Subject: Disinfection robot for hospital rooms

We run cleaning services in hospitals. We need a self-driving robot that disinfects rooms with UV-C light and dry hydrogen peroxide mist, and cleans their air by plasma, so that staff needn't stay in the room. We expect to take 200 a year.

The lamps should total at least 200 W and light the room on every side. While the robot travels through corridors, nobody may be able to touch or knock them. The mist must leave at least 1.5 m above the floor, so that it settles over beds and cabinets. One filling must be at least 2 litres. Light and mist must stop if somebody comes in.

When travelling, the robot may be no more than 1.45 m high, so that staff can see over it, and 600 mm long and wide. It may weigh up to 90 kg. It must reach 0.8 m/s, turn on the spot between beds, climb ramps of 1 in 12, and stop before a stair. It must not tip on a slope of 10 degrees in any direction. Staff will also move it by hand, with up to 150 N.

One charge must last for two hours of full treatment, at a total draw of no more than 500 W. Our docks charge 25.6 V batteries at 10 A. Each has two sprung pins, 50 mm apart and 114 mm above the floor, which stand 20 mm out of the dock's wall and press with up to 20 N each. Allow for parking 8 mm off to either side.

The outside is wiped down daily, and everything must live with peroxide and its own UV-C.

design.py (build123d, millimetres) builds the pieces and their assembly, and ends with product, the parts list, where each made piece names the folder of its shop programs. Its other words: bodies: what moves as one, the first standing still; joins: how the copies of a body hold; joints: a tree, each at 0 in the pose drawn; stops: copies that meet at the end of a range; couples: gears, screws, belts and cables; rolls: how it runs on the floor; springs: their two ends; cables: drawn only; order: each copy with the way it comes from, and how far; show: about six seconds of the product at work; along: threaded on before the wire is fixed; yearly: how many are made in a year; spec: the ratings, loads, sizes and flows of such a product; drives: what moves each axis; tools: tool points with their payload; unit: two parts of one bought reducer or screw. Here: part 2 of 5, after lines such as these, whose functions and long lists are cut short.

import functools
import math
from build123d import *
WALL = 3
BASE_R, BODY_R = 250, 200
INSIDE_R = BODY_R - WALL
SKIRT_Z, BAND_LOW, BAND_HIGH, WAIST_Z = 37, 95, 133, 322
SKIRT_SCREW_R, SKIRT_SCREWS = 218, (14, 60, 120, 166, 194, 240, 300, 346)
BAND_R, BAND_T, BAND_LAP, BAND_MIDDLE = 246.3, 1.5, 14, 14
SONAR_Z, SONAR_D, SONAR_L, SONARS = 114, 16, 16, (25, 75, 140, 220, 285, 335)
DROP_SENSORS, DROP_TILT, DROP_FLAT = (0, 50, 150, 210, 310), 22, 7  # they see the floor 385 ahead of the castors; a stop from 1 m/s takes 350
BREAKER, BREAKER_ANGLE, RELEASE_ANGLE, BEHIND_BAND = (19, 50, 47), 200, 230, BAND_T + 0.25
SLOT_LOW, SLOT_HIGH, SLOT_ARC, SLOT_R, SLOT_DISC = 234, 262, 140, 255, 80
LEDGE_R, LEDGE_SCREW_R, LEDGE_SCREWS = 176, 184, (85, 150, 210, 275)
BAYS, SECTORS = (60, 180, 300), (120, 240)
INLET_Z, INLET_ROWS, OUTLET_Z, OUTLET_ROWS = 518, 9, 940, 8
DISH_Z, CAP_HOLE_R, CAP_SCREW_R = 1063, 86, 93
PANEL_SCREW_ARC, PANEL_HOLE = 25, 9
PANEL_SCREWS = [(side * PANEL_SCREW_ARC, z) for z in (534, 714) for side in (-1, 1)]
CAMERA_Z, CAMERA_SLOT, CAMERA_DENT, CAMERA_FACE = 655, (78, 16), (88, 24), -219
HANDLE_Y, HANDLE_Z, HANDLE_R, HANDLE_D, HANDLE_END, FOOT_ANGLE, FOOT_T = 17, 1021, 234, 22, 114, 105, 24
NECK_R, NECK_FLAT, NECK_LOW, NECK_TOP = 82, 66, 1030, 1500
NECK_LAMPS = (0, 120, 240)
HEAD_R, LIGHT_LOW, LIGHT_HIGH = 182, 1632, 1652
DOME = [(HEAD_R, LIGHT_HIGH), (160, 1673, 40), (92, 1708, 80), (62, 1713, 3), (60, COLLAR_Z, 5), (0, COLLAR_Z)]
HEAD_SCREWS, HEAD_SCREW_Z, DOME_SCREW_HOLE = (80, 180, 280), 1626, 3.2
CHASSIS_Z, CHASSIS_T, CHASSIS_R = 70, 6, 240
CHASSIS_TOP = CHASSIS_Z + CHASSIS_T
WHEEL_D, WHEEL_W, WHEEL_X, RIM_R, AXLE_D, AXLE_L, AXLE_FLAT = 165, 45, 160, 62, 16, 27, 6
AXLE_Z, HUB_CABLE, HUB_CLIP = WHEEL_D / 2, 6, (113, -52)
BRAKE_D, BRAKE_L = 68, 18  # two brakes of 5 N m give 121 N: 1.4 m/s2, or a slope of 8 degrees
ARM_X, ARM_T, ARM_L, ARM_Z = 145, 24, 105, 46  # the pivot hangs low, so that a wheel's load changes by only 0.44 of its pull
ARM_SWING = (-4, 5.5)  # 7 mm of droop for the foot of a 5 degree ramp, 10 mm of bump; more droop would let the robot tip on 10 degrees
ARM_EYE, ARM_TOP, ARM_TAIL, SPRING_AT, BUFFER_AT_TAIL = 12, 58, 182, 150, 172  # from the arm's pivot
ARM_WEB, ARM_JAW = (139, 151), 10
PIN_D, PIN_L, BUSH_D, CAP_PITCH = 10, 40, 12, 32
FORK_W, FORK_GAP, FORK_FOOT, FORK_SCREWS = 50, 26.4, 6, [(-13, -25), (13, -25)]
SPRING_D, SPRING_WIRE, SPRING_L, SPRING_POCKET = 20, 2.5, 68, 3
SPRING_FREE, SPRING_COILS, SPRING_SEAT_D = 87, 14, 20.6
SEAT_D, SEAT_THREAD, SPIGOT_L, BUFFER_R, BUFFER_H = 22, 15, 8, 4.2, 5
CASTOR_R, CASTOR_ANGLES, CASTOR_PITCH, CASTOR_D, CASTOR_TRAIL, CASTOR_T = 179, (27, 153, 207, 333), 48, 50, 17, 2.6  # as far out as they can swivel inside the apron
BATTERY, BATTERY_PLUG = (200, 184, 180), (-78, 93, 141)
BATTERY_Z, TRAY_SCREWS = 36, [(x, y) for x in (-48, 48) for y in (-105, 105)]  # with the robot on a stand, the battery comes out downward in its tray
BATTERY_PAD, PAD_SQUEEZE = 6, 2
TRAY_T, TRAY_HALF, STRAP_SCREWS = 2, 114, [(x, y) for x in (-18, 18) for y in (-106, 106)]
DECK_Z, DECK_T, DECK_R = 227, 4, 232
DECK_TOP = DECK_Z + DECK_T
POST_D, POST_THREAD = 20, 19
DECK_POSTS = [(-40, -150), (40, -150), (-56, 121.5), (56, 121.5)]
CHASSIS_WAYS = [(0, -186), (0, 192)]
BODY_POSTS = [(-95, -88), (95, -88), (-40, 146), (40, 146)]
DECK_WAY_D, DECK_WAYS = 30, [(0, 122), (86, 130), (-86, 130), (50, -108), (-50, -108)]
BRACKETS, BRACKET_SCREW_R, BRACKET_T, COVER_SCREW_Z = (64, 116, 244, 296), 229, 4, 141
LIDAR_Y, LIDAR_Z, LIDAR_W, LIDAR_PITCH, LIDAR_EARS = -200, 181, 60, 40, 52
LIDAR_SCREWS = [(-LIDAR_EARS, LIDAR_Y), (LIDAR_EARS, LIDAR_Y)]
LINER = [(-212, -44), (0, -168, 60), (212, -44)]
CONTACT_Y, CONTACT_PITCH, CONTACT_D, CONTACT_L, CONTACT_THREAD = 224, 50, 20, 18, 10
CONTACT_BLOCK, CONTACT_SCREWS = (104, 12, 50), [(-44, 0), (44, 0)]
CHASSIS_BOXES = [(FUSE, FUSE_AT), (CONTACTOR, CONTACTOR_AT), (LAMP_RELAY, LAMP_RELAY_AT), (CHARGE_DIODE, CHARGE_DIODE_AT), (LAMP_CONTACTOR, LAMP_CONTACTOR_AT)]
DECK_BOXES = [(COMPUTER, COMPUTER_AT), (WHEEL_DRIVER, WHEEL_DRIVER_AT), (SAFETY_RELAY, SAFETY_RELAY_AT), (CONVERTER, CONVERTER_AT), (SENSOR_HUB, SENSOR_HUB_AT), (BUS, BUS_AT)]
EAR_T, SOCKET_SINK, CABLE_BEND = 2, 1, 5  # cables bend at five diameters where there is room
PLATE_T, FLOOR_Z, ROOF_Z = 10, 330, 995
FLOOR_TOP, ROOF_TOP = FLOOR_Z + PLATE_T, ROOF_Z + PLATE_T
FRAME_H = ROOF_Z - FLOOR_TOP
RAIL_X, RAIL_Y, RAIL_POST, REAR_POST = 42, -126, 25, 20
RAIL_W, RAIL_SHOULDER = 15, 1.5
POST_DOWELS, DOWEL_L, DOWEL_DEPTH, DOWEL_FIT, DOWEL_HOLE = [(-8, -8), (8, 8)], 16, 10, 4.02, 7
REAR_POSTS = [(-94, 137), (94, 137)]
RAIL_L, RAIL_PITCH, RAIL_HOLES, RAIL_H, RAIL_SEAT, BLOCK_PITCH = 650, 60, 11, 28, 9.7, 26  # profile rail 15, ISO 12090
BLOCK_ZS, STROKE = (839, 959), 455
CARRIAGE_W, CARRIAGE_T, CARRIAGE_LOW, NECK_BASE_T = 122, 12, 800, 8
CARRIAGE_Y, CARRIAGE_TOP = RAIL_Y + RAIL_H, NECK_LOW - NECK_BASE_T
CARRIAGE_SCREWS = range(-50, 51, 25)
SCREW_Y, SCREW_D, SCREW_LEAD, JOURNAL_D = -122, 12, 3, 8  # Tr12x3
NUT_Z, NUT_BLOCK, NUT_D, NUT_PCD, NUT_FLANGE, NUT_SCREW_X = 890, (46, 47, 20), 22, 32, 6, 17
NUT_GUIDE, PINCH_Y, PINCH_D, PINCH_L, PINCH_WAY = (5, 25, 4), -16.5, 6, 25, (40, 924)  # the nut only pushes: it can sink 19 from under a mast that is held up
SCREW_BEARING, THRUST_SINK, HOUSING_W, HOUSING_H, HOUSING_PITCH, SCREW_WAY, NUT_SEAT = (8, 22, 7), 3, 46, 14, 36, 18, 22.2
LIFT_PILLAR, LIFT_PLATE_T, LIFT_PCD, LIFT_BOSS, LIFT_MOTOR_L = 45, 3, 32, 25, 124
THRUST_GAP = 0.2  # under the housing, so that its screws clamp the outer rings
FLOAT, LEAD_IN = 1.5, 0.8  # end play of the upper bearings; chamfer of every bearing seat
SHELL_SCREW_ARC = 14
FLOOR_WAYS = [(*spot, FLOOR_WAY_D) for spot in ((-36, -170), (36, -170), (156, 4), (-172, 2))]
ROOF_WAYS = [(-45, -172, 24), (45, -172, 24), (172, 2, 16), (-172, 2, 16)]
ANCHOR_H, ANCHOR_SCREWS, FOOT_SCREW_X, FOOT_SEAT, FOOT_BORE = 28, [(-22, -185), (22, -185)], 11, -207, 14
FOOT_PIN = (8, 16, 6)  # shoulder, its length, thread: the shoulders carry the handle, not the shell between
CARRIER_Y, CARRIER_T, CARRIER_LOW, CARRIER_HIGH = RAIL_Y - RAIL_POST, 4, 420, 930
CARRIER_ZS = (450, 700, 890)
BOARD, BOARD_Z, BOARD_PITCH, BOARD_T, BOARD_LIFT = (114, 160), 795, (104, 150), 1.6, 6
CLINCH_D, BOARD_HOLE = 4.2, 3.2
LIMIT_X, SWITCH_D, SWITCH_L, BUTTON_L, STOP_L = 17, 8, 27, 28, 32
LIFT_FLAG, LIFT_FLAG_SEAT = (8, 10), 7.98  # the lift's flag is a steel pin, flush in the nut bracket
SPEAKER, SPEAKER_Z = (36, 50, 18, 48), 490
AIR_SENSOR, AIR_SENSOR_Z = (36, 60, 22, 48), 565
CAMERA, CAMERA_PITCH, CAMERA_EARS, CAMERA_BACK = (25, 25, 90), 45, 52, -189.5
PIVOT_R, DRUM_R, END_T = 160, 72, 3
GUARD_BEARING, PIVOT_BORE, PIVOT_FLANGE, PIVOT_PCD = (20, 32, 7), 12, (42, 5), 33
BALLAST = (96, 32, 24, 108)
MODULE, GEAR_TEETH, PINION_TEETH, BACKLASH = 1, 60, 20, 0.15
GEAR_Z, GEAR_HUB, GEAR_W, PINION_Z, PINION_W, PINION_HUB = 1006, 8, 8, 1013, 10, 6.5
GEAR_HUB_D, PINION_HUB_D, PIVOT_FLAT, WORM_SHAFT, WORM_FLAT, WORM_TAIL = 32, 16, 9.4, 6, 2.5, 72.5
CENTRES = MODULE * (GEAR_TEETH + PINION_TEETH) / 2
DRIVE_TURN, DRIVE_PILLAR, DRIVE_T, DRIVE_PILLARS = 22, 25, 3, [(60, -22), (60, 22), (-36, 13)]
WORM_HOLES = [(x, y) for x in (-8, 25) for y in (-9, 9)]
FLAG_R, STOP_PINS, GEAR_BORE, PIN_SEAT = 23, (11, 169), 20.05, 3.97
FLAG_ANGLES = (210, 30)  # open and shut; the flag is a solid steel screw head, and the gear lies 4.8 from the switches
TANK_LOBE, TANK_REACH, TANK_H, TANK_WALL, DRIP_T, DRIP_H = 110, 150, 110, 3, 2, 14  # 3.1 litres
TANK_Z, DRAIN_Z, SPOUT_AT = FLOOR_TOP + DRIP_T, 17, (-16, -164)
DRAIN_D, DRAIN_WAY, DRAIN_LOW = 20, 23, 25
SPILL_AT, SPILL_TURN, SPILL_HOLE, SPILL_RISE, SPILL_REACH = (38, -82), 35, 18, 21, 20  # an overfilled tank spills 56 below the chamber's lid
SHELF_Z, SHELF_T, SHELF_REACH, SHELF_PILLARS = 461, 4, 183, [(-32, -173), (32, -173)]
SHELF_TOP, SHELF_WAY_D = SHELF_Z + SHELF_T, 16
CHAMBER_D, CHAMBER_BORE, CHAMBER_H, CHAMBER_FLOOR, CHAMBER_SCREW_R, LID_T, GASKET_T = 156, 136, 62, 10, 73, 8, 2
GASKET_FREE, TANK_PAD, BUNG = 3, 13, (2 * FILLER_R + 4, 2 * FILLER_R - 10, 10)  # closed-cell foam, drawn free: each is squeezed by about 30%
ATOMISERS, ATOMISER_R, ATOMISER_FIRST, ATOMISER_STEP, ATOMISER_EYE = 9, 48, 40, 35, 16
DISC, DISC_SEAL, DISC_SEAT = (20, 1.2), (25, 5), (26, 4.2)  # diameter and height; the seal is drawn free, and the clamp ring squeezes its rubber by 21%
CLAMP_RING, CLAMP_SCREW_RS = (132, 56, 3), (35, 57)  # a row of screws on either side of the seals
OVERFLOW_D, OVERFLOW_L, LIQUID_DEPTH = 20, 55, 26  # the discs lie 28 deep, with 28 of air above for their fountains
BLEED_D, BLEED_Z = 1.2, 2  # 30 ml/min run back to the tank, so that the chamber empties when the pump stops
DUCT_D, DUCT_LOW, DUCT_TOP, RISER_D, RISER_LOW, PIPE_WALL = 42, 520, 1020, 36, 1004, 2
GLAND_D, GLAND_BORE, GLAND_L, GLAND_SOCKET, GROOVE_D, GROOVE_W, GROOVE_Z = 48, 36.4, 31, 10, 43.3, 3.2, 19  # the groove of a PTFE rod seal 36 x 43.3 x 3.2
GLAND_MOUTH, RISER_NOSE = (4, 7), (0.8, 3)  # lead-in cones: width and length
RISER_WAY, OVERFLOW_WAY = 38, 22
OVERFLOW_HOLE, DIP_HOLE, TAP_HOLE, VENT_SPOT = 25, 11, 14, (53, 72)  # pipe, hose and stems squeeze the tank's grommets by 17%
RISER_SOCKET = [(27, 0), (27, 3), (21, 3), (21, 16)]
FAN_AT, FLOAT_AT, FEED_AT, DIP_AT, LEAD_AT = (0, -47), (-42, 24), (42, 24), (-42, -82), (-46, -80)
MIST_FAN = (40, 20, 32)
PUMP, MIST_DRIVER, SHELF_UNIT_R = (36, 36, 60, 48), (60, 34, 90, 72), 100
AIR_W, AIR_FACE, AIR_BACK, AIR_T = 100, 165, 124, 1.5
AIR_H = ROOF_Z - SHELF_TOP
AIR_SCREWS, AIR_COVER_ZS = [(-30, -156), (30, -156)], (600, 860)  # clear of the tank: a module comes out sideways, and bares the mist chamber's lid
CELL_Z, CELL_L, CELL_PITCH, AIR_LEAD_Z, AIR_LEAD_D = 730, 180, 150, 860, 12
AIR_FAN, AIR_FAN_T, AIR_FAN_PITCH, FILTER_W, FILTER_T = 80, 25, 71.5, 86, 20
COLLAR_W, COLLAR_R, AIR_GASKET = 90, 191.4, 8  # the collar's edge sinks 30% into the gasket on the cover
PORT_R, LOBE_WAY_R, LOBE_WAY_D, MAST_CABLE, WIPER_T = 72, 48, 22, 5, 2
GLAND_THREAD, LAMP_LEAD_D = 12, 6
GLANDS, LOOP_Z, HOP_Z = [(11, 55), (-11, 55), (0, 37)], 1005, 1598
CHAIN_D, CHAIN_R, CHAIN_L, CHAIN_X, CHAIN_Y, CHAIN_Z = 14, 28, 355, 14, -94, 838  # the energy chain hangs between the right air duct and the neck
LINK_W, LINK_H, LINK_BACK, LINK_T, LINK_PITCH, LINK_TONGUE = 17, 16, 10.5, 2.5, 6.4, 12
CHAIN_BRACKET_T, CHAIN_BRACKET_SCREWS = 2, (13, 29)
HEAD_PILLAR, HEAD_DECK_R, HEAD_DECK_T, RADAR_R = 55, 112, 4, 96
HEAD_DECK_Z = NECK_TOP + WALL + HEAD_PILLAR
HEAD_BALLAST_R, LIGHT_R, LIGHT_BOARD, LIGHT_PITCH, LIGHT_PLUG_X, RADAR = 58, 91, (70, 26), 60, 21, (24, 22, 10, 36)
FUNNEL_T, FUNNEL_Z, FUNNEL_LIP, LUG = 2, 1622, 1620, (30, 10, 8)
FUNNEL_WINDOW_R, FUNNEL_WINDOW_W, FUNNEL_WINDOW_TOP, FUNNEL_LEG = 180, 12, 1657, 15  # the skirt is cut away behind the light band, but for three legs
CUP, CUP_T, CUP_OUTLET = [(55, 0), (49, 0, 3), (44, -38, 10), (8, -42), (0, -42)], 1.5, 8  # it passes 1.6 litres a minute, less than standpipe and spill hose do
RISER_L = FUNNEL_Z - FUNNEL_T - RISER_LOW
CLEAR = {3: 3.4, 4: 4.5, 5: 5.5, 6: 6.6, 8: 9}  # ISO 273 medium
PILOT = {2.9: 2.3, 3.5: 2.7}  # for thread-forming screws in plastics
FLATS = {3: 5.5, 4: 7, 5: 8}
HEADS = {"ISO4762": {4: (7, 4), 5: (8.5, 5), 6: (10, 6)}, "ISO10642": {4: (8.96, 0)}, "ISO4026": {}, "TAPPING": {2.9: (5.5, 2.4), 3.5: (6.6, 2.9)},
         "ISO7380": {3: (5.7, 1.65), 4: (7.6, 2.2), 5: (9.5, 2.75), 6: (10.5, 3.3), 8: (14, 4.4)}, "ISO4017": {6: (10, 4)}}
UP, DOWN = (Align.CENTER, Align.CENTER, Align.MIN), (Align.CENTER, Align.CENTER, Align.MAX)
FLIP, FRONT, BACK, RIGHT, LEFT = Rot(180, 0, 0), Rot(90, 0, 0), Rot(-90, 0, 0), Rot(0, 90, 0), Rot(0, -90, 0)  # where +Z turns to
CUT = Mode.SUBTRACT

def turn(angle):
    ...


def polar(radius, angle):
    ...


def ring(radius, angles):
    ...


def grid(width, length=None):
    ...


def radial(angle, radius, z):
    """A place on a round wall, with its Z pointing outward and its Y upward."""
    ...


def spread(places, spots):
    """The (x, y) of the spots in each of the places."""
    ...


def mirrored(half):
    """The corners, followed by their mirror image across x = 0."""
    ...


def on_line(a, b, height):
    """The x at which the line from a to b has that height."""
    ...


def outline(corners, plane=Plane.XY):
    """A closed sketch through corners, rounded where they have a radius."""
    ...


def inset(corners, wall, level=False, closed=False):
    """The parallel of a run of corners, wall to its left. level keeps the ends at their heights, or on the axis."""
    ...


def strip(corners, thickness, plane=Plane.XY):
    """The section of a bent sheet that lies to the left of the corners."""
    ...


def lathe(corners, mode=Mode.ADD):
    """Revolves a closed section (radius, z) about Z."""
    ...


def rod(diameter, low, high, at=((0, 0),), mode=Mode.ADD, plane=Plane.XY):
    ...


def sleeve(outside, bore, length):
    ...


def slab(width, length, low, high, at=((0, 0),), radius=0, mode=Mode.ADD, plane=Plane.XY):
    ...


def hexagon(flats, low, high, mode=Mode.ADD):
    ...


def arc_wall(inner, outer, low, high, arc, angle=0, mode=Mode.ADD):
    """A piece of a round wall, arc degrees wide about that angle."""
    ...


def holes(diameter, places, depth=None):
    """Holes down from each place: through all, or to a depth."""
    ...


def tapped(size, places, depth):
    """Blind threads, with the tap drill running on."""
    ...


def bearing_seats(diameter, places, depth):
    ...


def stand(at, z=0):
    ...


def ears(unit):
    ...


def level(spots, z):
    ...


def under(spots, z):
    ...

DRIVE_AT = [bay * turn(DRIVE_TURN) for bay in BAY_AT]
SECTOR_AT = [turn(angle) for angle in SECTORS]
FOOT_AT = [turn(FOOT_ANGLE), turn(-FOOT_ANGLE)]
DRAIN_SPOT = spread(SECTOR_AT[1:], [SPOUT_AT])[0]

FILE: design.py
def teeth(count, z):
    """The outline of a spur gear with 20 degree involute teeth, one of them on +X."""
    pitch_r = MODULE * count / 2
    base, root, tip = pitch_r * math.cos(math.radians(20)), pitch_r - 1.25 * MODULE, pitch_r + MODULE

    def unwound(r):
        pressure = math.acos(min(base / r, 1))
        return math.tan(pressure) - pressure

    def flank(r, k, side):
        angle = 2 * math.pi * k / count + side * ((math.pi * MODULE / 2 - BACKLASH) / (2 * pitch_r) + unwound(pitch_r) - unwound(r))
        return r * math.cos(angle), r * math.sin(angle)

    with BuildSketch(Plane.XY.offset(z)) as gear:
        with BuildLine():
            add([edge for k in range(count) for edge in (
                Edge.make_three_point_arc(*(flank(r, k, -1) for r in (root, pitch_r, tip))), Edge.make_line(flank(tip, k, -1), flank(tip, k, 1)),
                Edge.make_three_point_arc(*(flank(r, k, 1) for r in (tip, pitch_r, root))), Edge.make_line(flank(root, k, 1), flank(root, k + 1, -1)))])
        make_face()
    return gear.sketch


def make_guard_gear():
    with BuildPart() as gear:
        rod(GEAR_HUB_D, 0, GEAR_HUB)
        extrude(teeth(GEAR_TEETH, GEAR_HUB), GEAR_W)
        holes(GEAR_BORE, [(0, 0)])
        holes(PIN_SEAT, [(0, FLAG_R)])
        holes(6, [polar(FLAG_R, FLAG_ANGLES[0])])
        holes(4, [Pos(-GEAR_HUB_D / 2, 0, GEAR_HUB / 2) * LEFT], 8)
    return gear.part


def make_guard_pinion():
    with BuildPart() as pinion:
        extrude(teeth(PINION_TEETH, 0), PINION_W)
        rod(PINION_HUB_D, PINION_W, PINION_W + PINION_HUB)
        holes(WORM_SHAFT, [(0, 0)])
        holes(3, [Pos(PINION_HUB_D / 2, 0, PINION_W + PINION_HUB / 2) * RIGHT], 7)
    return pinion.part


def make_guard_motor_plate():
    with BuildPart() as plate:
        extrude(outline([(-44, 6, 6), (-8, -32, 8), (72, -29, 6), (72, 29, 6), (-8, 32, 8), (-44, 20, 6)]), DRIVE_T)
        holes(11, [(CENTRES, 0)])
        holes(CLEAR[3], [(CENTRES + x, y) for x, y in WORM_HOLES])
        holes(CLEAR[4], DRIVE_PILLARS)
        holes(SWITCH_D, ring(FLAG_R, FLAG_ANGLES))
    return plate.part


# ---------------------------------------------------------------- Chassis
CASTOR_AT = [Pos(x, y, CHASSIS_Z) * turn(-90) for x, y in ring(CASTOR_R, CASTOR_ANGLES)]
ARM_AT = [Pos(side * ARM_X, -ARM_L, ARM_Z) for side in (-1, 1)]
AXLE_RISE = AXLE_Z - ARM_Z
SPRING_Z = ARM_Z + ARM_TOP - SPRING_POCKET
SPRINGS = spread(ARM_AT, [(0, SPRING_AT)])
CHASSIS_UNITS = [spot for unit, at in CHASSIS_BOXES for spot in spread([stand(at)], ears(unit))]
DECK_UNITS = [spot for unit, at in DECK_BOXES for spot in spread([stand(at)], ears(unit))]


def make_chassis_plate():
    with BuildPart() as plate:
        rod(2 * CHASSIS_R, 0, CHASSIS_T)
        for side in (-1, 1):
            well = [(250, -88), (130, -88, 4), (130, -10, 4), (120, -10, 4), (120, 10, 4), (130, 10, 4), (130, 52, 2), (156, 52, 4), (156, 88, 4), (250, 88)]
            extrude(outline([(side * x, *rest) for x, *rest in well]), CHASSIS_T, mode=CUT)
        holes(6, spread(CASTOR_AT, grid(CASTOR_PITCH)) + spread(ARM_AT, FORK_SCREWS) + TRAY_SCREWS)
        holes(5, ring(SKIRT_SCREW_R, SKIRT_SCREWS) + ring(BRACKET_SCREW_R, BRACKETS) + STRAP_SCREWS)
        holes(4, CHASSIS_UNITS)
        holes(CLEAR[8], DECK_POSTS)
        holes(CLEAR[4], spread([Pos(0, CONTACT_Y)], CONTACT_SCREWS))
        holes(20, CHASSIS_WAYS)
        holes(DRAIN_WAY, [DRAIN_SPOT])
        slab(BATTERY[0] + 2, BATTERY[1] + 4, 0, CHASSIS_T, radius=2, mode=CUT)
    return plate.part


def jaw_height(buffer_z, swing):
    """Where a face of the arm must lie to meet a buffer at that swing."""
    return round((buffer_z - ARM_Z) * math.cos(math.radians(swing)) - (BUFFER_AT_TAIL + BUFFER_R) * math.sin(math.radians(swing)), 1)


def make_swing_arm():
    """It rises through the chassis plate to the axle; the jaws of its tail straddle the plate and its two buffers."""
    sole = AXLE_RISE - AXLE_FLAT + 0.2  # the cap bears on the axle's flat first
    upper, lower = jaw_height(CHASSIS_TOP + BUFFER_H, ARM_SWING[0]), jaw_height(CHASSIS_Z - BUFFER_H, ARM_SWING[1])
    side = [(-ARM_EYE, ARM_EYE, 11.5), (-ARM_EYE, -ARM_EYE, 11.5), (20, -ARM_EYE, 12), (ARM_L - 31, sole, 8), (ARM_WEB[0], sole, 7),
            (ARM_WEB[0], lower - ARM_JAW, 8), (ARM_TAIL, lower - ARM_JAW, 2), (ARM_TAIL, lower, 2), (ARM_WEB[1], lower, 7), (ARM_WEB[1], upper, 7),
            (ARM_TAIL, upper, 2), (ARM_TAIL, ARM_TOP, 2), (ARM_L - 35, ARM_TOP, 20), (12, ARM_EYE, 8)]
    with BuildPart() as arm:
        extrude(outline(side, Plane.YZ), ARM_T / 2, both=True)
        with BuildSketch(Plane.YZ):
            with Locations((ARM_L, AXLE_RISE - 10)):
                SlotCenterToCenter(20, AXLE_D, rotation=90)
        extrude(amount=ARM_T, both=True, mode=CUT)
        holes(BUSH_D, [RIGHT])
        holes(SPRING_SEAT_D, [(0, SPRING_AT, ARM_TOP)], SPRING_POCKET)
        tapped(6, under([(0, ARM_L - CAP_PITCH / 2), (0, ARM_L + CAP_PITCH / 2)], sole), 13)
    return arm.part


def make_axle_cap():
    with BuildPart() as cap:
        slab(ARM_T - 2, CAP_PITCH + 18, 0, CHASSIS_T, radius=3)
        holes(CLEAR[6], [(0, -CAP_PITCH / 2), (0, CAP_PITCH / 2)])
    return cap.part


def make_arm_fork():
    """Built standing on its foot; it hangs under the chassis plate."""
    sole = ARM_Z - CHASSIS_Z
    top = sole + FORK_FOOT
    with BuildPart() as fork:
        extrude(outline([(-33, sole), (ARM_EYE, sole), (ARM_EYE, ARM_EYE), (-ARM_EYE, ARM_EYE), (-ARM_EYE, top), (-33, top)], Plane.YZ), FORK_W / 2, both=True)
        slab(FORK_GAP, 30, top, ARM_EYE, mode=CUT)
        holes(PIN_D, [Pos(FORK_W / 2, 0) * RIGHT], PIN_L)
        holes(8, [RIGHT])
        holes(CLEAR[6], FORK_SCREWS)
    return fork.part


SEAT_PROFILE = [(5.5, -SPIGOT_L), (7, -SPIGOT_L / 2), (7, 0), (SEAT_D / 2, 0), (SEAT_D / 2, DECK_Z - SPRING_Z - SPRING_L)]


def make_spring_seat():
    top = SEAT_PROFILE[-1][1]
    with BuildPart() as seat:
        lathe([(0, -SPIGOT_L), *SEAT_PROFILE, (0, top)])
        tapped(6, [(0, 0, top)], SEAT_THREAD)
    return seat.part


def make_wheel_spring():
    return sleeve(SPRING_D, SPRING_D - 2 * SPRING_WIRE, SPRING_L)


def battery_hoop(rise, width, hole, screws):
    half = BATTERY[1] / 2 + 0.6
    with BuildPart() as hoop:
        extrude(strip(mirrored([(-TRAY_HALF, 0), (-half, 0, 2 * TRAY_T), (-half, rise, TRAY_T)]), TRAY_T, Plane.YZ), width / 2, both=True)
        holes(hole, screws)
    return hoop.part


def make_battery_tray():
    return battery_hoop(CHASSIS_Z - BATTERY_Z, 130, CLEAR[6] + 1, TRAY_SCREWS + STRAP_SCREWS)  # the inner holes clear the tips of the strap's screws


def make_battery_strap():
    return battery_hoop(BATTERY_Z + BATTERY[2] + BATTERY_PAD - PAD_SQUEEZE - CHASSIS_TOP, 56, CLEAR[6], STRAP_SCREWS)


def make_battery_pad():
    with BuildPart() as pad:
        slab(50, BATTERY[1] - 24, 0, BATTERY_PAD, radius=5)
    return pad.part


def round_post(length):
    with BuildPart() as post:
        rod(POST_D, 0, length)
        chamfer(post.edges().filter_by(GeomType.CIRCLE), 0.5)
        tapped(8, [Pos(0, 0, length), FLIP], POST_THREAD)
    return post.part


def make_deck_post():
    return round_post(DECK_Z - CHASSIS_TOP)


def make_body_post():
    return round_post(FLOOR_Z - DECK_TOP)


def make_deck():
    with BuildPart() as deck:
        rod(2 * DECK_R, 0, DECK_T)
        slab(LIDAR_W + 4, LIDAR_W + 24, 0, DECK_T, [(0, LIDAR_Y - 10)], 3, CUT)
        holes(DECK_WAY_D, DECK_WAYS)
        holes(48, [(0, SCREW_Y)])
        holes(DRAIN_WAY, [DRAIN_SPOT])
        holes(CLEAR[8], DECK_POSTS + BODY_POSTS)
        holes(CLEAR[6], SPRINGS)
        holes(4, DECK_UNITS + ring(LEDGE_SCREW_R, LEDGE_SCREWS) + LIDAR_SCREWS)
    return deck.part


def hat(half, rise, ear, width, thickness):
    """A bracket with two ears on z = 0 and its crown rise above them."""
    with BuildPart() as bracket:
        extrude(strip(mirrored([(-ear - 8, 0), (-half, 0, 2 * thickness), (-half, rise - thickness, thickness)]), thickness, Plane.XZ), width / 2, both=True)
        holes(5, [(-ear, 0), (ear, 0)])
    return bracket.part


def make_lidar_bracket():
    with BuildPart() as bracket:
        add(hat(LIDAR_W / 2 + 4, DECK_Z - LIDAR_Z + EAR_T, LIDAR_EARS, 40, EAR_T))
        holes(CLEAR[3], [(-LIDAR_PITCH / 2, 0), (LIDAR_PITCH / 2, 0)])
    return bracket.part


def make_slot_liner():
    with BuildPart() as liner:
        extrude(strip(LINER, WALL), SLOT_HIGH - SLOT_LOW + 2)
    return liner.part


def make_band_bracket():
    back = BRACKET_SCREW_R - BAND_R + BAND_T + 0.25
    with BuildPart() as bracket:
        extrude(strip([(back, BAND_HIGH + BAND_LAP - CHASSIS_TOP), (back, 0, 2 * BRACKET_T), (9, 0)], BRACKET_T, Plane.YZ), 10, both=True)
        holes(4, [Pos(0, back, COVER_SCREW_Z - CHASSIS_TOP) * FRONT], BRACKET_T)
        holes(CLEAR[6], [(0, 0)])
    return bracket.part


def make_contact_block():
    with BuildPart() as block:
        slab(*CONTACT_BLOCK[:2], 0, CONTACT_BLOCK[2])
        holes(CLEAR[5], [Pos(side * CONTACT_PITCH / 2, 0, SONAR_Z - CHASSIS_TOP) * FRONT for side in (-1, 1)])
        holes(PILOT[3.5], under(CONTACT_SCREWS, 0), 12)
    return block.part


def make_charging_contact():
    with BuildPart() as contact:
        rod(CONTACT_D, 0, CONTACT_L)
        chamfer(contact.edges().filter_by(GeomType.CIRCLE), 0.5)
        tapped(5, [FLIP], CONTACT_THREAD)
    return contact.part


# ---------------------------------------------------------------- Body frame and lift
RAIL_POSTS = [(side * RAIL_X, RAIL_Y - RAIL_POST / 2) for side in (-1, 1)]
FRAME_DOWELS = spread(level(RAIL_POSTS, 0), POST_DOWELS)
RAIL_ZS = [RAIL_PITCH * (k - (RAIL_HOLES - 1) / 2) for k in range(RAIL_HOLES)]
FRAME_MID = FLOOR_TOP + FRAME_H / 2
HOUSING_SCREWS = spread([Pos(0, SCREW_Y)], grid(HOUSING_PITCH))
BLOCK_SCREWS = [(side * RAIL_X + dx, z + dz) for side in (-1, 1) for z in BLOCK_ZS for dx, dz in grid(BLOCK_PITCH)]
NUT_MID = NUT_Z + NUT_BLOCK[2] / 2
LIMIT_ZS = (NUT_MID, NUT_MID - STROKE)
CARRIER_FACE = Pos(0, CARRIER_Y - CARRIER_T) * FRONT
CARRIER_SCREWS = [(side * RAIL_X, z) for side in (-1, 1) for z in CARRIER_ZS]
CARRIER_UNITS = spread([Pos(0, SPEAKER_Z), Pos(0, AIR_SENSOR_Z)], ears(SPEAKER)) + [(0, CAMERA_Z - CAMERA_EARS), (0, CAMERA_Z + CAMERA_EARS)]
BOARD_HOLES = [*grid(*BOARD_PITCH), (-40, -12), (34, 14)]
BOARD_SCREWS = spread([Pos(0, BOARD_Z)], BOARD_HOLES)


def frame_plate(ways):
    with BuildPart() as plate:
        rod(2 * INSIDE_R - 0.2, 0, PLATE_T)
        holes(GUARD_BEARING[1] - 5, ring(PIVOT_R, BAYS))
        holes(SCREW_WAY, [(0, SCREW_Y)])
        holes(CLEAR[8], RAIL_POSTS + REAR_POSTS)
        for x, y, diameter in ways:
            holes(diameter, [(x, y)])
        tapped(4, [radial(angle + side * SHELL_SCREW_ARC, INSIDE_R, PLATE_T / 2) for angle in SECTORS for side in (-1, 1)], 11)
    return plate.part


def make_floor_plate():
    with BuildPart() as plate:
        add(frame_plate(FLOOR_WAYS))
        bearing_seats(GUARD_BEARING[1], level(ring(PIVOT_R, BAYS), PLATE_T), GUARD_BEARING[2])
        bearing_seats(SCREW_BEARING[1], [(0, SCREW_Y, PLATE_T)], THRUST_SINK)
        holes(DRAIN_WAY, [DRAIN_SPOT])
        holes(DOWEL_FIT, level(FRAME_DOWELS, PLATE_T), DOWEL_HOLE)
        holes(CLEAR[4], HOUSING_SCREWS)
        holes(CLEAR[8], BODY_POSTS)
        holes(5, spread(SECTOR_AT, SHELF_PILLARS))
    return plate.part


def make_roof_plate():
    with BuildPart() as plate:
        add(frame_plate(ROOF_WAYS))
        holes(2 * NECK_R + 4, [(0, 0)])
        slab(CARRIAGE_W + 4, 60, 0, PLATE_T, [(0, CARRIAGE_Y + 28)], 3, CUT)
        for sector in SECTOR_AT:  # for the mast's cables
            slab(110, 60, 0, PLATE_T, [(0, -76)], 10, CUT, Plane(sector))
        slab(44, 70, 0, PLATE_T, [(0, -180)], 6, CUT)  # for the stop button
        bearing_seats(GUARD_BEARING[1], under(ring(PIVOT_R, BAYS), 0), GUARD_BEARING[2] + FLOAT)
        bearing_seats(SCREW_BEARING[1], under([(0, SCREW_Y)], 0), SCREW_BEARING[2] + FLOAT)
        holes(DOWEL_FIT, under(FRAME_DOWELS, 0), DOWEL_HOLE)
        holes(4, spread(DRIVE_AT, DRIVE_PILLARS) + ring(CAP_SCREW_R, BAYS))
        holes(PIN_SEAT, spread(DRIVE_AT, ring(FLAG_R, STOP_PINS)))
        holes(5, spread(FOOT_AT, ANCHOR_SCREWS))
        holes(CLEAR[4], spread(SECTOR_AT, AIR_SCREWS))
    return plate.part


def square_post(side):
    with BuildPart() as post:
        slab(side, side, -FRAME_H / 2, FRAME_H / 2)
        tapped(8, [end * Pos(0, 0, FRAME_H / 2) for end in (Pos(), FLIP)], 13)
    return post.part


def make_rear_post():
    return square_post(REAR_POST)


def make_rail_post():
    with BuildPart() as post:
        add(square_post(RAIL_POST))
        with Locations((RAIL_W / 2, RAIL_POST / 2)):  # the rail is set against this shoulder
            Box((RAIL_POST - RAIL_W) / 2, RAIL_SHOULDER, FRAME_H, align=(Align.MIN, Align.MIN, Align.CENTER))
        holes(PIN_SEAT, level(POST_DOWELS, FRAME_H / 2) + under(POST_DOWELS, -FRAME_H / 2), DOWEL_DEPTH + 2)
        tapped(4, [Pos(0, RAIL_POST / 2, z) * BACK for z in RAIL_ZS] + [Pos(0, -RAIL_POST / 2, z - FRAME_MID) * FRONT for z in CARRIER_ZS], 8)
    return post.part


def make_thrust_housing():
    with BuildPart() as housing:
        slab(HOUSING_W, HOUSING_W, 0, HOUSING_H, radius=4)
        holes(SCREW_BEARING[1], [FLIP], 2 * SCREW_BEARING[2] - THRUST_SINK - THRUST_GAP)
        holes(SCREW_WAY, [(0, 0)])
        holes(CLEAR[4], grid(HOUSING_PITCH))
    return housing.part


def make_lift_motor_plate():
    with BuildPart() as plate:
        slab(HOUSING_W + 4, HOUSING_W + 4, 0, LIFT_PLATE_T, radius=5)
        holes(LIFT_BOSS + 0.2, [(0, 0)])
        holes(CLEAR[4], grid(HOUSING_PITCH) + ring(LIFT_PCD / 2, range(0, 360, 90)))
    return plate.part


def make_mast_plate():
    with BuildPart() as plate:
        slab(CARRIAGE_W, CARRIAGE_T, CARRIAGE_LOW - CARRIAGE_TOP, 0)
        holes(CLEAR[4], [Pos(x, 0, z - CARRIAGE_TOP) * BACK for x, z in BLOCK_SCREWS])
        holes(CLEAR[5], [Pos(x, 0, NUT_MID - CARRIAGE_TOP) * BACK for x in (-NUT_SCREW_X, NUT_SCREW_X)])
        holes(CLEAR[6], [Pos(PINCH_WAY[0], 0, PINCH_WAY[1] - CARRIAGE_TOP) * BACK])
        tapped(5, [(x, 0) for x in CARRIAGE_SCREWS], 14)
    return plate.part


def make_nut_bracket():
    width, depth, height = NUT_BLOCK
    back = CARRIAGE_Y - SCREW_Y
    with BuildPart() as block:
        slab(width, depth, 0, height, [(0, back - depth / 2)], 1.5)
        holes(NUT_SEAT, [(0, 0)])
        holes(PINCH_D, [(0, PINCH_Y)])
        holes(LIFT_FLAG_SEAT, [Pos(LIMIT_X, back - depth, height / 2) * FRONT], LIFT_FLAG[1] + 2)
        tapped(NUT_GUIDE[2], under(ring(NUT_PCD / 2, (90, 270)), 0), 10)
        tapped(5, [Pos(x, back, height / 2) * BACK for x in (-NUT_SCREW_X, NUT_SCREW_X)], 10)
    return block.part


LINK_AT = [SECTOR_AT[0] * Pos(x, CHAIN_Y, z) for x, z in ((CHAIN_X - 2 * CHAIN_R, CHAIN_Z), (CHAIN_X, CARRIAGE_TOP + NECK_BASE_T / 2))]
LINK_SCREWS = [Pos(0, side * LINK_PITCH / 2) * LEFT for side in (-1, 1)]
CHAIN_BRACKET_X, CHAIN_REACH = CHAIN_X - 2 * CHAIN_R + LINK_BACK, AIR_BACK + CHAIN_Y


def make_chain_bracket():
    with BuildPart() as bracket:
        extrude(strip([(0, LINK_W / 2 + 1), (0, -CHAIN_REACH, 2 * CHAIN_BRACKET_T), (CHAIN_BRACKET_SCREWS[1] + 7, -CHAIN_REACH)], CHAIN_BRACKET_T), LINK_H / 2 + 2, both=True)
        holes(3, LINK_SCREWS, CHAIN_BRACKET_T)
        holes(CLEAR[3], [Pos(x, -CHAIN_REACH) * FRONT for x in CHAIN_BRACKET_SCREWS], CHAIN_BRACKET_T)
    return bracket.part

def make_neck_base():
    tongue = SECTOR_AT[0] * Pos(CHAIN_X + LINK_BACK, CHAIN_Y)  # carries the energy chain's moving end
    with BuildPart() as base:
        rod(2 * NECK_R - 2, 0, NECK_BASE_T)
        slab(CARRIAGE_W, 60, 0, NECK_BASE_T, [(0, CARRIAGE_Y + 30)], 3)
        slab(LINK_TONGUE, 40, 0, NECK_BASE_T, [(LINK_TONGUE / 2, 20 - LINK_W / 2)], 2, plane=Plane(tongue))
        tapped(3, [tongue * Pos(0, 0, NECK_BASE_T / 2) * screw for screw in LINK_SCREWS], 7)
        holes(GLAND_D + 3, [(0, 0)])
        holes(CLEAR[5], ring(PORT_R, BAYS) + [(x, CARRIAGE_Y + CARRIAGE_T / 2) for x in CARRIAGE_SCREWS])
        holes(GLAND_THREAD, GLANDS)
    return base.part


def make_handle_anchor():
    with BuildPart() as anchor:
        slab(58, 40, 0, ANCHOR_H, [(0, -INSIDE_R)], 3)
        rod(2 * INSIDE_R - 0.2, 0, ANCHOR_H, mode=Mode.INTERSECT)
        holes(CLEAR[5], ANCHOR_SCREWS)
        seats = [Pos(x, FOOT_SEAT, HANDLE_Z - ROOF_TOP) * FRONT for x in (-FOOT_SCREW_X, FOOT_SCREW_X)]
        holes(FOOT_PIN[0], seats, FOOT_PIN[1])
        holes(FOOT_PIN[2], seats, 32)
    return anchor.part


def make_equipment_carrier():
    wing = spread([turn(-PANEL_SCREW_ARC)], [(-11, 0.35 - INSIDE_R), (16, 0.35 - INSIDE_R)])
    section = mirrored([wing[0], (*wing[1], 2 * CARRIER_T), (-62, CARRIER_Y - CARRIER_T, CARRIER_T)])
    with BuildPart() as carrier:
        extrude(strip(section, CARRIER_T, Plane.XY.offset(CARRIER_LOW)), CARRIER_HIGH - CARRIER_LOW)
        for diameter, spots in ((CLEAR[4], CARRIER_SCREWS), (4, CARRIER_UNITS), (CLINCH_D, BOARD_SCREWS), (SWITCH_D + 0.3, [(LIMIT_X, z) for z in LIMIT_ZS])):
            holes(diameter, [CARRIER_FACE * Pos(*spot) for spot in spots], CARRIER_T)
        holes(4, [radial(angle, INSIDE_R, z) for angle, z in PANEL_SCREWS], 6)
    return carrier.part


def make_camera_bracket():
    with BuildPart() as bracket:
        add(hat(34, CARRIER_Y - CARRIER_T - CAMERA_BACK, CAMERA_EARS, 30, EAR_T))
        holes(CLEAR[3], [(-CAMERA_PITCH / 2, 0), (CAMERA_PITCH / 2, 0)])
    return bracket.part


def make_control_board():
    with BuildPart() as board:
        slab(*BOARD, 0, BOARD_T)
        holes(BOARD_HOLE, BOARD_HOLES)
    return board.part


def make_light_board():
    with BuildPart() as board:
        slab(*LIGHT_BOARD, 0, BOARD_T)
        holes(BOARD_HOLE, [(-LIGHT_PITCH / 2, 0), (LIGHT_PITCH / 2, 0)])
    return board.part


def make_mast_wiper():
    """Narrows the gap round the neck, and doesn't rub on it."""
    with BuildPart() as wiper:
        add(sleeve(198, 2 * NECK_R + 5, WIPER_T))
        holes(CLEAR[4], ring(CAP_SCREW_R, BAYS))
    return wiper.part


HEAD_BALLAST_AT = [turn(angle) * Pos(0, -HEAD_BALLAST_R, HEAD_DECK_Z + HEAD_DECK_T) for angle in NECK_LAMPS]
LIGHT_AT = [turn(angle) * Pos(0, -LIGHT_R, HEAD_DECK_Z + HEAD_DECK_T + BOARD_LIFT) for angle in NECK_LAMPS]
RADAR_AT = [turn(angle) * Pos(0, -RADAR_R, HEAD_DECK_Z + HEAD_DECK_T) for angle in BAYS]
HEAD_UNITS = spread(HEAD_BALLAST_AT, ears(BALLAST)) + spread(RADAR_AT, ears(RADAR))
LIGHT_SCREWS = spread(LIGHT_AT, [(-LIGHT_PITCH / 2, 0), (LIGHT_PITCH / 2, 0)])


def make_head_deck():
    with BuildPart() as deck:
        add(sleeve(2 * HEAD_DECK_R, RISER_WAY, HEAD_DECK_T))
        holes(CLEAR[5], ring(PORT_R, BAYS))
        holes(LOBE_WAY_D, ring(LOBE_WAY_R, BAYS))
        holes(4, HEAD_UNITS)
        holes(3, LIGHT_SCREWS)
    return deck.part


# ---------------------------------------------------------------- Mist and air
ATOMISER_SPOTS = ring(ATOMISER_R, [ATOMISER_FIRST + ATOMISER_STEP * k for k in range(ATOMISERS)])  # none under the fan
CLAMP_SCREWS = [spot for radius in CLAMP_SCREW_RS for spot in ring(radius, [ATOMISER_FIRST + ATOMISER_STEP * (k - 0.5) for k in range(ATOMISERS + 1)])]
CHAMBER_BED = SHELF_TOP + CHAMBER_FLOOR
DISC_Z = CHAMBER_BED - DISC_SEAT[1] / 2
CHAMBER_SCREWS = ring(CHAMBER_SCREW_R, range(30, 360, 60))
FAN_SCREWS = spread([Pos(*FAN_AT)], grid(MIST_FAN[2])[::3])


def chevron(width, reach, radius):
    """The corners of two arms that reach from the mast into the rear sectors."""
    left, right = (spread([sector], [(-width / 2, -reach), (width / 2, -reach)]) for sector in reversed(SECTOR_AT))
    knee = width / 2 / math.sin(math.radians(60))
    return [(*corner, radius) for corner in ((0, -knee), *right, (0, knee), *left)]


def tank_body(wall=0):
    with BuildPart() as body:
        extrude(outline(inset(chevron(TANK_LOBE, TANK_REACH, 16), wall, closed=True), Plane.XY.offset(wall)), TANK_H - 2 * wall)
        fillet(body.faces().filter_by(Plane.XY).edges(), 8 - wall)
    return body.part


DRAIN_AT, GAUGE_AT = radial(SECTORS[1], TANK_REACH, DRAIN_Z) * Pos(SPOUT_AT[0], 0), radial(SECTORS[0], TANK_REACH, DRAIN_Z)
TANK_VENT_AT, SPILL_ELBOW_AT = Pos(*VENT_SPOT, TANK_H), SECTOR_AT[1] * Pos(*SPILL_AT, TANK_H) * turn(SPILL_TURN)
DIP_SPOT, LEAD_SPOT = spread(SECTOR_AT[:1], [DIP_AT])[0], spread(SECTOR_AT[1:], [LEAD_AT])[0]


def make_tank():
    with BuildPart() as tank:
        add(tank_body())
        add(tank_body(TANK_WALL), mode=CUT)
        holes(OVERFLOW_HOLE, [(0, 0, TANK_H)], TANK_WALL)
        holes(DIP_HOLE, level([DIP_SPOT], TANK_H), TANK_WALL)
        holes(TAP_HOLE, [DRAIN_AT, TANK_VENT_AT, GAUGE_AT], TANK_WALL)
        holes(SPILL_HOLE, [SPILL_ELBOW_AT], TANK_WALL)
    return tank.part


def tray_body(wall=0, height=DRIP_H):
    plan = chevron(TANK_LOBE + 2 * DRIP_T, SHELF_REACH, 18)
    with BuildPart() as body:
        loft([outline(inset(plan, wall - 0.07 * z, closed=True), Plane.XY.offset(z)) for z in (wall, height)], ruled=True)
        fillet(body.faces().sort_by(Axis.Z)[0].edges(), 4 - wall)
    return body.part


def make_drip_tray():
    with BuildPart() as tray:
        add(tray_body())
        add(tray_body(DRIP_T), mode=CUT)
        holes(CLEAR[5], spread(SECTOR_AT, SHELF_PILLARS))
        holes(DRAIN_D + 0.1, [DRAIN_SPOT])
    return tray.part


def make_drain_pipe():
    """Takes what the tap, the spill hose or a leak lets out past the electrics, and out under the chassis."""
    return sleeve(DRAIN_D, DRAIN_D - 2 * PIPE_WALL, TANK_Z - DRAIN_LOW)


def make_tank_pad():
    with BuildPart() as pad:
        slab(40, 30, 0, TANK_PAD, radius=3)
    return pad.part


def make_mist_shelf():
    with BuildPart() as shelf:
        extrude(outline(chevron(TANK_LOBE + 10, SHELF_REACH, 18)), SHELF_T)
        rod(CHAMBER_D + 2, 0, SHELF_T)
        holes(OVERFLOW_WAY, [(0, 0)])
        holes(ATOMISER_EYE, ATOMISER_SPOTS)
        holes(CLEAR[4], CHAMBER_SCREWS + spread(SECTOR_AT, AIR_SCREWS))
        holes(CLEAR[5], spread(SECTOR_AT, SHELF_PILLARS))
        holes(SHELF_WAY_D, [DIP_SPOT, LEAD_SPOT])
        holes(SPILL_HOLE, spread(SECTOR_AT[1:], [SPILL_AT]))
        holes(4, SHELF_UNITS)
    return shelf.part


PUMP_AT, MIST_DRIVER_AT = (sector * Pos(0, -SHELF_UNIT_R, SHELF_TOP) for sector in SECTOR_AT)
SHELF_UNITS = spread([PUMP_AT], ears(PUMP)) + spread([MIST_DRIVER_AT], ears(MIST_DRIVER))


def make_mist_chamber():
    with BuildPart() as chamber:
        add(sleeve(CHAMBER_D, OVERFLOW_D + 0.1, CHAMBER_H))
        rod(CHAMBER_BORE, CHAMBER_FLOOR, CHAMBER_H, mode=CUT)
        with Locations(*level(ATOMISER_SPOTS, CHAMBER_FLOOR)):
            CounterBoreHole(ATOMISER_EYE / 2, DISC_SEAT[0] / 2, DISC_SEAT[1], CHAMBER_FLOOR)
        holes(PILOT[3.5], level(CLAMP_SCREWS, CHAMBER_FLOOR), 7.5)
        holes(PILOT[3.5], under(CHAMBER_SCREWS, 0) + level(CHAMBER_SCREWS, CHAMBER_H), 14)
    return chamber.part


def make_atomiser_clamp_ring():
    """Presses the nine seals into their seats; the discs are changed from above, with lid and duct slid up the riser."""
    with BuildPart() as clamp:
        add(sleeve(*CLAMP_RING))
        holes(ATOMISER_EYE, ATOMISER_SPOTS)
        holes(4, CLAMP_SCREWS)
    return clamp.part


def make_overflow_pipe():
    with BuildPart() as pipe:
        add(sleeve(OVERFLOW_D, OVERFLOW_D - 2 * PIPE_WALL, OVERFLOW_L))
        holes(BLEED_D, [radial(0, OVERFLOW_D / 2, OVERFLOW_L - LIQUID_DEPTH + BLEED_Z)], 2 * PIPE_WALL)
    return pipe.part


def make_lid_gasket():
    with BuildPart() as gasket:
        add(sleeve(CHAMBER_D, CHAMBER_BORE, GASKET_FREE))
        holes(CLEAR[4], CHAMBER_SCREWS)
    return gasket.part


def make_chamber_lid():
    with BuildPart() as lid:
        add(sleeve(CHAMBER_D, DUCT_D + 0.2, LID_T))
        holes(36, [FAN_AT])
        holes(PILOT[2.9], FAN_SCREWS)
        holes(8, [FLOAT_AT, FEED_AT])
        holes(CLEAR[4], CHAMBER_SCREWS)
    return lid.part


def make_mist_duct():
    return sleeve(DUCT_D, DUCT_D - 2 * PIPE_WALL, DUCT_TOP - DUCT_LOW)


def make_duct_gland():
    with BuildPart() as gland:
        add(sleeve(GLAND_D, GLAND_BORE, GLAND_L))
        rod(DUCT_D + 0.1, 0, GLAND_SOCKET, mode=CUT)
        rod(GROOVE_D, GROOVE_Z - GROOVE_W / 2, GROOVE_Z + GROOVE_W / 2, mode=CUT)
        with Locations((0, 0, GLAND_L)):
            Cone(GLAND_BORE / 2, GLAND_BORE / 2 + GLAND_MOUTH[0], GLAND_MOUTH[1], align=DOWN, mode=CUT)
    return gland.part


def make_mist_riser():
    r = RISER_D / 2
    with BuildPart() as riser:
        lathe([(r - PIPE_WALL, 0), (r - RISER_NOSE[0], 0), (r, RISER_NOSE[1]), (r, RISER_L), (r - PIPE_WALL, RISER_L)])
    return riser.part


def make_riser_socket():
    with BuildPart() as socket:
        lathe([*RISER_SOCKET, *((RISER_D / 2 + 0.05, z) for _, z in (RISER_SOCKET[-1], RISER_SOCKET[0]))])
    return socket.part


UNDER_DOME = inset(DOME, WALL + 0.1)[:2]
FUNNEL = [(178.2, FUNNEL_LIP), *((on_line(*UNDER_DOME, z), z, 4) for z in (1653, 1663)), (30, FUNNEL_Z, 10), (0, FUNNEL_Z)]
FUNNEL_WINDOWS = [(a + FUNNEL_LEG / 2, b - FUNNEL_LEG / 2) for a, b in zip(HEAD_SCREWS, (*HEAD_SCREWS[1:], HEAD_SCREWS[0] + 360))]


def make_mist_funnel():
    """With the dome it makes the room that feeds the nine nozzles; filling and condensate run down it."""
    with BuildPart() as funnel:
        lathe([*FUNNEL, *reversed(inset(FUNNEL, FUNNEL_T, level=True))])
        holes(RISER_D - 2 * PIPE_WALL, [(0, 0, FUNNEL_Z)])
        with BuildSketch(Plane.XY.offset(FUNNEL_LIP)):
            for start, end in FUNNEL_WINDOWS:
                SlotArc(Edge.make_three_point_arc(*ring(FUNNEL_WINDOW_R, (start, (start + end) / 2, end))), FUNNEL_WINDOW_W)
        extrude(amount=FUNNEL_WINDOW_TOP - FUNNEL_LIP, dir=(0, 0, 1), mode=CUT)
        holes(DOME_SCREW_HOLE, [radial(angle, HEAD_R, HEAD_SCREW_Z) for angle in HEAD_SCREWS], 8)
    return funnel.part


def make_filler_cup():
    with BuildPart() as cup:
        lathe([*CUP, *reversed(inset(CUP, CUP_T))])
        holes(CUP_OUTLET, [(0, 0)])
    return cup.part


def make_dome_lug():
    width, depth, height = LUG
    reach = on_line(*inset(FUNNEL, FUNNEL_T + 0.05)[:2], HEAD_SCREW_Z + height / 2)
    with BuildPart() as lug:
        slab(width, 2 * depth, 0, height, [(0, -reach)], 2)
        rod(2 * reach, 0, height, mode=Mode.INTERSECT)
        holes(PILOT[2.9], [radial(0, HEAD_R, height / 2)], 2 * depth)
    return lug.part


def make_crown_seal():
    return sleeve(*BUNG)


AIR_COVER_SCREWS = [Pos(side * (AIR_W / 2 + AIR_T + 0.1), -AIR_BACK - 12, z - SHELF_TOP) * way for z in AIR_COVER_ZS for side, way in ((-1, LEFT), (1, RIGHT))]
AIR_FRONT = Pos(0, -AIR_FACE, -SHELF_TOP) * FRONT
CELL_SCREWS = [AIR_FRONT * Pos(0, CELL_Z + side * CELL_PITCH / 2) for side in (-1, 1)]
AIR_FAN_SCREWS = [AIR_FRONT * Pos(x, OUTLET_Z + y) for x, y in grid(AIR_FAN_PITCH)[::3]]


def make_air_duct():
    bend = 2 * AIR_T
    with BuildPart() as duct:
        extrude(strip(mirrored([(-AIR_W / 2, -AIR_BACK - bend), (-AIR_W / 2, -AIR_FACE, bend)]), AIR_T, Plane.XY.offset(bend + 1)), AIR_H - 2 * bend - 2)
        ends = [(-AIR_BACK - 2, AIR_H), (-AIR_FACE, AIR_H, bend), (-AIR_FACE, 0, bend), (-AIR_BACK - 2, 0)]
        extrude(strip(ends, AIR_T, Plane.YZ), AIR_W / 2 - bend - 1, both=True)
        slab(FILTER_W - 6, FILTER_W - 6, -AIR_T, 0, [(0, INLET_Z)], 5, CUT, Plane(AIR_FRONT))
        holes(AIR_FAN - 4, [AIR_FRONT * Pos(0, OUTLET_Z)], AIR_T)
        holes(CLEAR[4], CELL_SCREWS + AIR_FAN_SCREWS, AIR_T)
        holes(AIR_LEAD_D, [AIR_FRONT * Pos(0, AIR_LEAD_Z)], AIR_T)
        holes(PILOT[3.5], AIR_SCREWS)
        holes(PILOT[2.9], AIR_COVER_SCREWS, 2 * bend)
    return duct.part


def make_air_duct_cover():
    half = AIR_W / 2 + AIR_T + 0.1
    with BuildPart() as cover:
        extrude(strip(mirrored([(half, -AIR_BACK - 20), (half, -AIR_BACK, 2 * AIR_T)]), AIR_T, Plane.XY.offset(1)), AIR_H - 2)
        holes(CLEAR[3], AIR_COVER_SCREWS, AIR_T)
        holes(PILOT[2.9], [Pos(CHAIN_BRACKET_X + x, -AIR_BACK, CHAIN_Z - SHELF_TOP) * BACK for x in CHAIN_BRACKET_SCREWS], AIR_T)
    return cover.part


def make_air_collar():
    with BuildPart() as collar:
        slab(COLLAR_W, COLLAR_W, 0, 30)
        slab(FILTER_W, FILTER_W, 0, 30, mode=CUT)
        rod(2 * COLLAR_R, -COLLAR_W, COLLAR_W, [(0, -AIR_FACE)], Mode.INTERSECT, Plane.XZ)
    return collar.part


def make_air_gasket():
    with BuildPart() as gasket:
        arc_wall(INSIDE_R - AIR_GASKET, INSIDE_R, -AIR_W / 2, AIR_W / 2, 30)
        arc_wall(INSIDE_R - 10, BODY_R, -AIR_FAN / 2, AIR_FAN / 2, 23.5, mode=CUT)
    return gasket.part


# ---------------------------------------------------------------- Bought parts
def make_screw(standard, size, length):
    """The origin is the middle of the face that bears on the work; the shank points to -Z."""
    across, high = HEADS[standard].get(size, (size, 0))
    r, top = across / 2, 0 if standard == "ISO10642" else high
    head = {"ISO4762": [(size / 2, 0), (r, 0), (r, 0.9 * high), (0.9 * r, high)],
            "ISO7380": [(size / 2, 0), (r, 0), (r, 0.15 * high), (0.85 * r, 0.5 * high), (0.42 * r, high)],
            "TAPPING": [(size / 2, 0), (r, 0), (r, 0.55 * high), (0.66 * r, high)],
            "ISO10642": [(size / 2, size / 2 - r), (r, 0)],
            "ISO4017": [(size / 2, high)],
            "ISO4026": [(size / 2, 0)]}[standard]
    with BuildPart() as screw:
        lathe([(0, -length), (0.4 * size, -length), (size / 2, 0.1 * size - length), *head, (0, top)])
        if standard == "ISO4017":
            hexagon(across, 0, high)
        else:
            hexagon(size * {"ISO4762": 0.8, "ISO4026": 0.5}.get(standard, 0.6), top - 0.35 * size, top, CUT)
    return screw.part


def make_standoff(size, length, stud):
    with BuildPart() as standoff:
        hexagon(FLATS[size], 0, length)
        holes(size, [(0, 0, length)], min(2.5 * size, length - 1))
        rod(size, -stud, 0) if stud else holes(size, [FLIP], 2.5 * size)
    return standoff.part


def bearing_ring(seat, race, width):
    r, middle = race / 2, width / 2
    with BuildPart() as part:
        lathe([(seat / 2, 0), (r, 0), (r, middle - 1), (r + 0.5, middle - 0.8), (r + 0.5, middle + 0.8), (r, middle + 1), (r, width), (seat / 2, width)])
    return part.part


def make_bearing_inner(bore, outside, width):
    return bearing_ring(bore, bore + 0.32 * (outside - bore) - 0.2, width)


def make_bearing_outer(bore, outside, width):
    return bearing_ring(outside, bore + 0.32 * (outside - bore) - 0.1, width)


def make_nut(size, flats, height):
    with BuildPart() as nut:
        hexagon(flats, 0, height)
        holes(size, [(0, 0)])
    return nut.part


def make_dowel_pin(diameter=4, length=DOWEL_L):
    with BuildPart() as pin:
        rod(diameter, 0, length)
        chamfer(pin.edges().filter_by(GeomType.CIRCLE), diameter / 10)
    return pin.part


def make_buffer():
    with BuildPart() as buffer:
        Cone(BUFFER_R, 5, BUFFER_H, align=DOWN)
    return buffer.part


def make_unit(length, width, height, pitch, fins=0):
    """A boxed electrical unit with two screw ears, keyed sockets in each end, and fins or terminals on top."""
    with BuildPart() as unit:
        slab(length, width, 0, height, radius=2)
        slab(pitch + 12, 12, 0, EAR_T, radius=4)
        holes(CLEAR[4], [(-pitch / 2, 0), (pitch / 2, 0)])
        slab(2 * SOCKET_SINK, 0.7 * width, 0.45 * height, 0.9 * height, [(-length / 2, 0), (length / 2, 0)], mode=CUT)
        if fins:
            slab(length, 4, height - 4, height, [(0, 8 * k - 4 * fins + 4) for k in range(fins)], mode=CUT)
        else:
            slab(0.8 * length, 0.7 * width, height - SOCKET_SINK, height, mode=CUT)
    return unit.part


def make_hub_stator():
    """The axle points to -Z from the wheel's inner face; its flat faces -Y."""
    with BuildPart() as stator:
        rod(AXLE_D - 0.05, -AXLE_L, WHEEL_W)
        rod(BRAKE_D - 5, WHEEL_W - 4.5, WHEEL_W + BRAKE_L - 3)
        rod(AXLE_D + 5, ARM_T - AXLE_L, 9)
        rod(104, 9, WHEEL_W - 9)
        slab(AXLE_D, 4, -AXLE_L, ARM_T - AXLE_L, [(0, -AXLE_FLAT - 2)], mode=CUT)
    return stator.part


def make_hub_rotor():
    bell, end = BRAKE_D / 2, WHEEL_W + BRAKE_L
    with BuildPart() as rotor:
        lathe([(AXLE_D / 2 + 2.55, 0), (24, 0), (30, 3), (RIM_R, 3), (RIM_R, WHEEL_W - 3), (bell, WHEEL_W - 3), (bell, end, 3), (0, end), (0, end - 2), (bell - 2, end - 2),
               (bell - 2, WHEEL_W - 4.9), (AXLE_D / 2 + 0.03, WHEEL_W - 4.9), (AXLE_D / 2 + 0.03, WHEEL_W - 8), (52.5, WHEEL_W - 8), (52.5, 8.9), (AXLE_D / 2 + 2.55, 8.9)])
    return rotor.part


def make_tyre():
    with BuildPart() as tyre:
        lathe([(RIM_R, 0), (WHEEL_D / 2, 0, 12), (WHEEL_D / 2, WHEEL_W, 12), (RIM_R, WHEEL_W)])
    return tyre.part


def make_bush():
    with BuildPart() as bush:
        rod(BUSH_D, -9, 0)
        rod(18, 0, 1)
        holes(PIN_D + 0.04, [(0, 0)])
    return bush.part


SHOULDER_SCREWS = {5: (9, 4, 8), 8: (13, 5.5, 11), 10: (16, 7, 13)}  # ISO 7379: head, its height, length of thread


def make_shoulder_screw(shoulder, length, size):
    head, height, threaded = SHOULDER_SCREWS[shoulder]
    with BuildPart() as screw:
        rod(head, 0, height)
        rod(shoulder - 0.03, -length, 0)
        rod(size, -length - threaded, -length)
        hexagon(shoulder / 2, 0.4 * height, height, CUT)
    return screw.part


def make_castor_plate():
    with BuildPart() as plate:
        slab(60, 60, -CASTOR_T, 0, radius=5)
        holes(6.2, grid(CASTOR_PITCH))
        lathe([(0, -2), (14.4, -2), (18.4, -5.9), (4, -5.9), (4, -12.1), (6, -12.1), (4, -14), (0, -14)])  # upper race and king pin
    return plate.part


def make_castor_fork():
    axle = CASTOR_D / 2 - CHASSIS_Z
    with BuildPart() as fork:
        extrude(outline([(18, -10), (18, -18), (2 - CASTOR_TRAIL, axle - 9, 6), (-9 - CASTOR_TRAIL, axle - 4, 6), (-20, -10)], Plane.XZ), 14.5, both=True)
        slab(80, 25, -CHASSIS_Z, -12, mode=CUT)
        lathe([(0, -6), (18.4, -6), (20, -10), (0, -10)])
        holes(8.1, [(0, 0)], 13)
        rod(6, -17, 17, [(-CASTOR_TRAIL, axle)], plane=Plane.XZ)
    return fork.part


def make_castor_wheel():
    with BuildPart() as wheel:
        lathe([(3.05, -12.4), (8, -12.4), (8, -10), (CASTOR_D / 2, -10, 4), (CASTOR_D / 2, 10, 4), (8, 10), (8, 12.4), (3.05, 12.4)])
    return wheel.part


def make_battery():
    with BuildPart() as battery:
        slab(*BATTERY[:2], 0, BATTERY[2])
        fillet(battery.edges(), 2)
        slab(36, 8, BATTERY_PLUG[2] - 10, BATTERY_PLUG[2] + 10, [(side * BATTERY_PLUG[0], BATTERY_PLUG[1] - 4) for side in (-1, 1)])
    return battery.part


def make_lidar():
    with BuildPart() as lidar:
        slab(LIDAR_W, LIDAR_W, 0, 49, radius=8)
        lathe([(0, 49), (28, 49), (25, 85, 3), (0, 85)])
        holes(3, under(ring(LIDAR_PITCH / 2, (90, 270)), 0), 5)
    return lidar.part


def make_panel_part(body, depth, flange, rise):
    """A round part for a panel hole, with its flange on z = 0."""
    with BuildPart() as part:
        lathe([(0, -depth), (body / 2, -depth), (body / 2, 0), (flange / 2, 0), (flange / 2 - 1, rise), (body / 2 - 2, rise), (body / 2 - 2, rise - 0.5), (0, rise - 0.5)])
    return part.part


def make_drop_sensor():
    """A flat clocks it in the band, so that its window looks down at the floor ahead."""
    with BuildPart() as sensor:
        add(make_panel_part(SONAR_D - 0.2, SONAR_L, SONAR_D + 4, 1.5))
        slab(SONAR_D, 2, -SONAR_L, 0, [(0, DROP_FLAT + 0.9)], mode=CUT)
        holes(8, [Rot(DROP_TILT, 0, 0) * Pos(0, 0, 4)], 5)
    return sensor.part


def make_main_breaker():
    """Its bush passes through the band from inside; the button lies behind the bumper's face."""
    with BuildPart() as breaker:
        slab(*BREAKER[:2], -BEHIND_BAND - BREAKER[2], -BEHIND_BAND, radius=1)
        rod(SONAR_D - 0.2, -BEHIND_BAND, 4)
        rod(11, 4, 5.5)
    return breaker.part


def make_stop_head():
    with BuildPart() as head:
        lathe([(0, 7.5), (8.9, 7.5), (8.9, 13), (20, 14), (20, 26, 4), (0, 28)])
    return head.part


def make_floor_light():
    with BuildPart() as light:
        arc_wall(205, 213, -3, 0, 40)
    return light.part


def rail_section(play=0):
    half = RAIL_W / 2 + play
    return outline(mirrored([(half, 0), (half, 6.7), (half - 2, 8.7), (half - 2, 10.2), (half, 12), (half, 15 + play)]))


def make_profile_rail():
    with BuildPart() as rail:
        extrude(rail_section(), RAIL_L / 2, both=True)
        with Locations(*[Pos(0, 15, z) * BACK for z in RAIL_ZS]):
            CounterBoreHole(CLEAR[4] / 2, 3.75, 15 - RAIL_SEAT)
    return rail.part
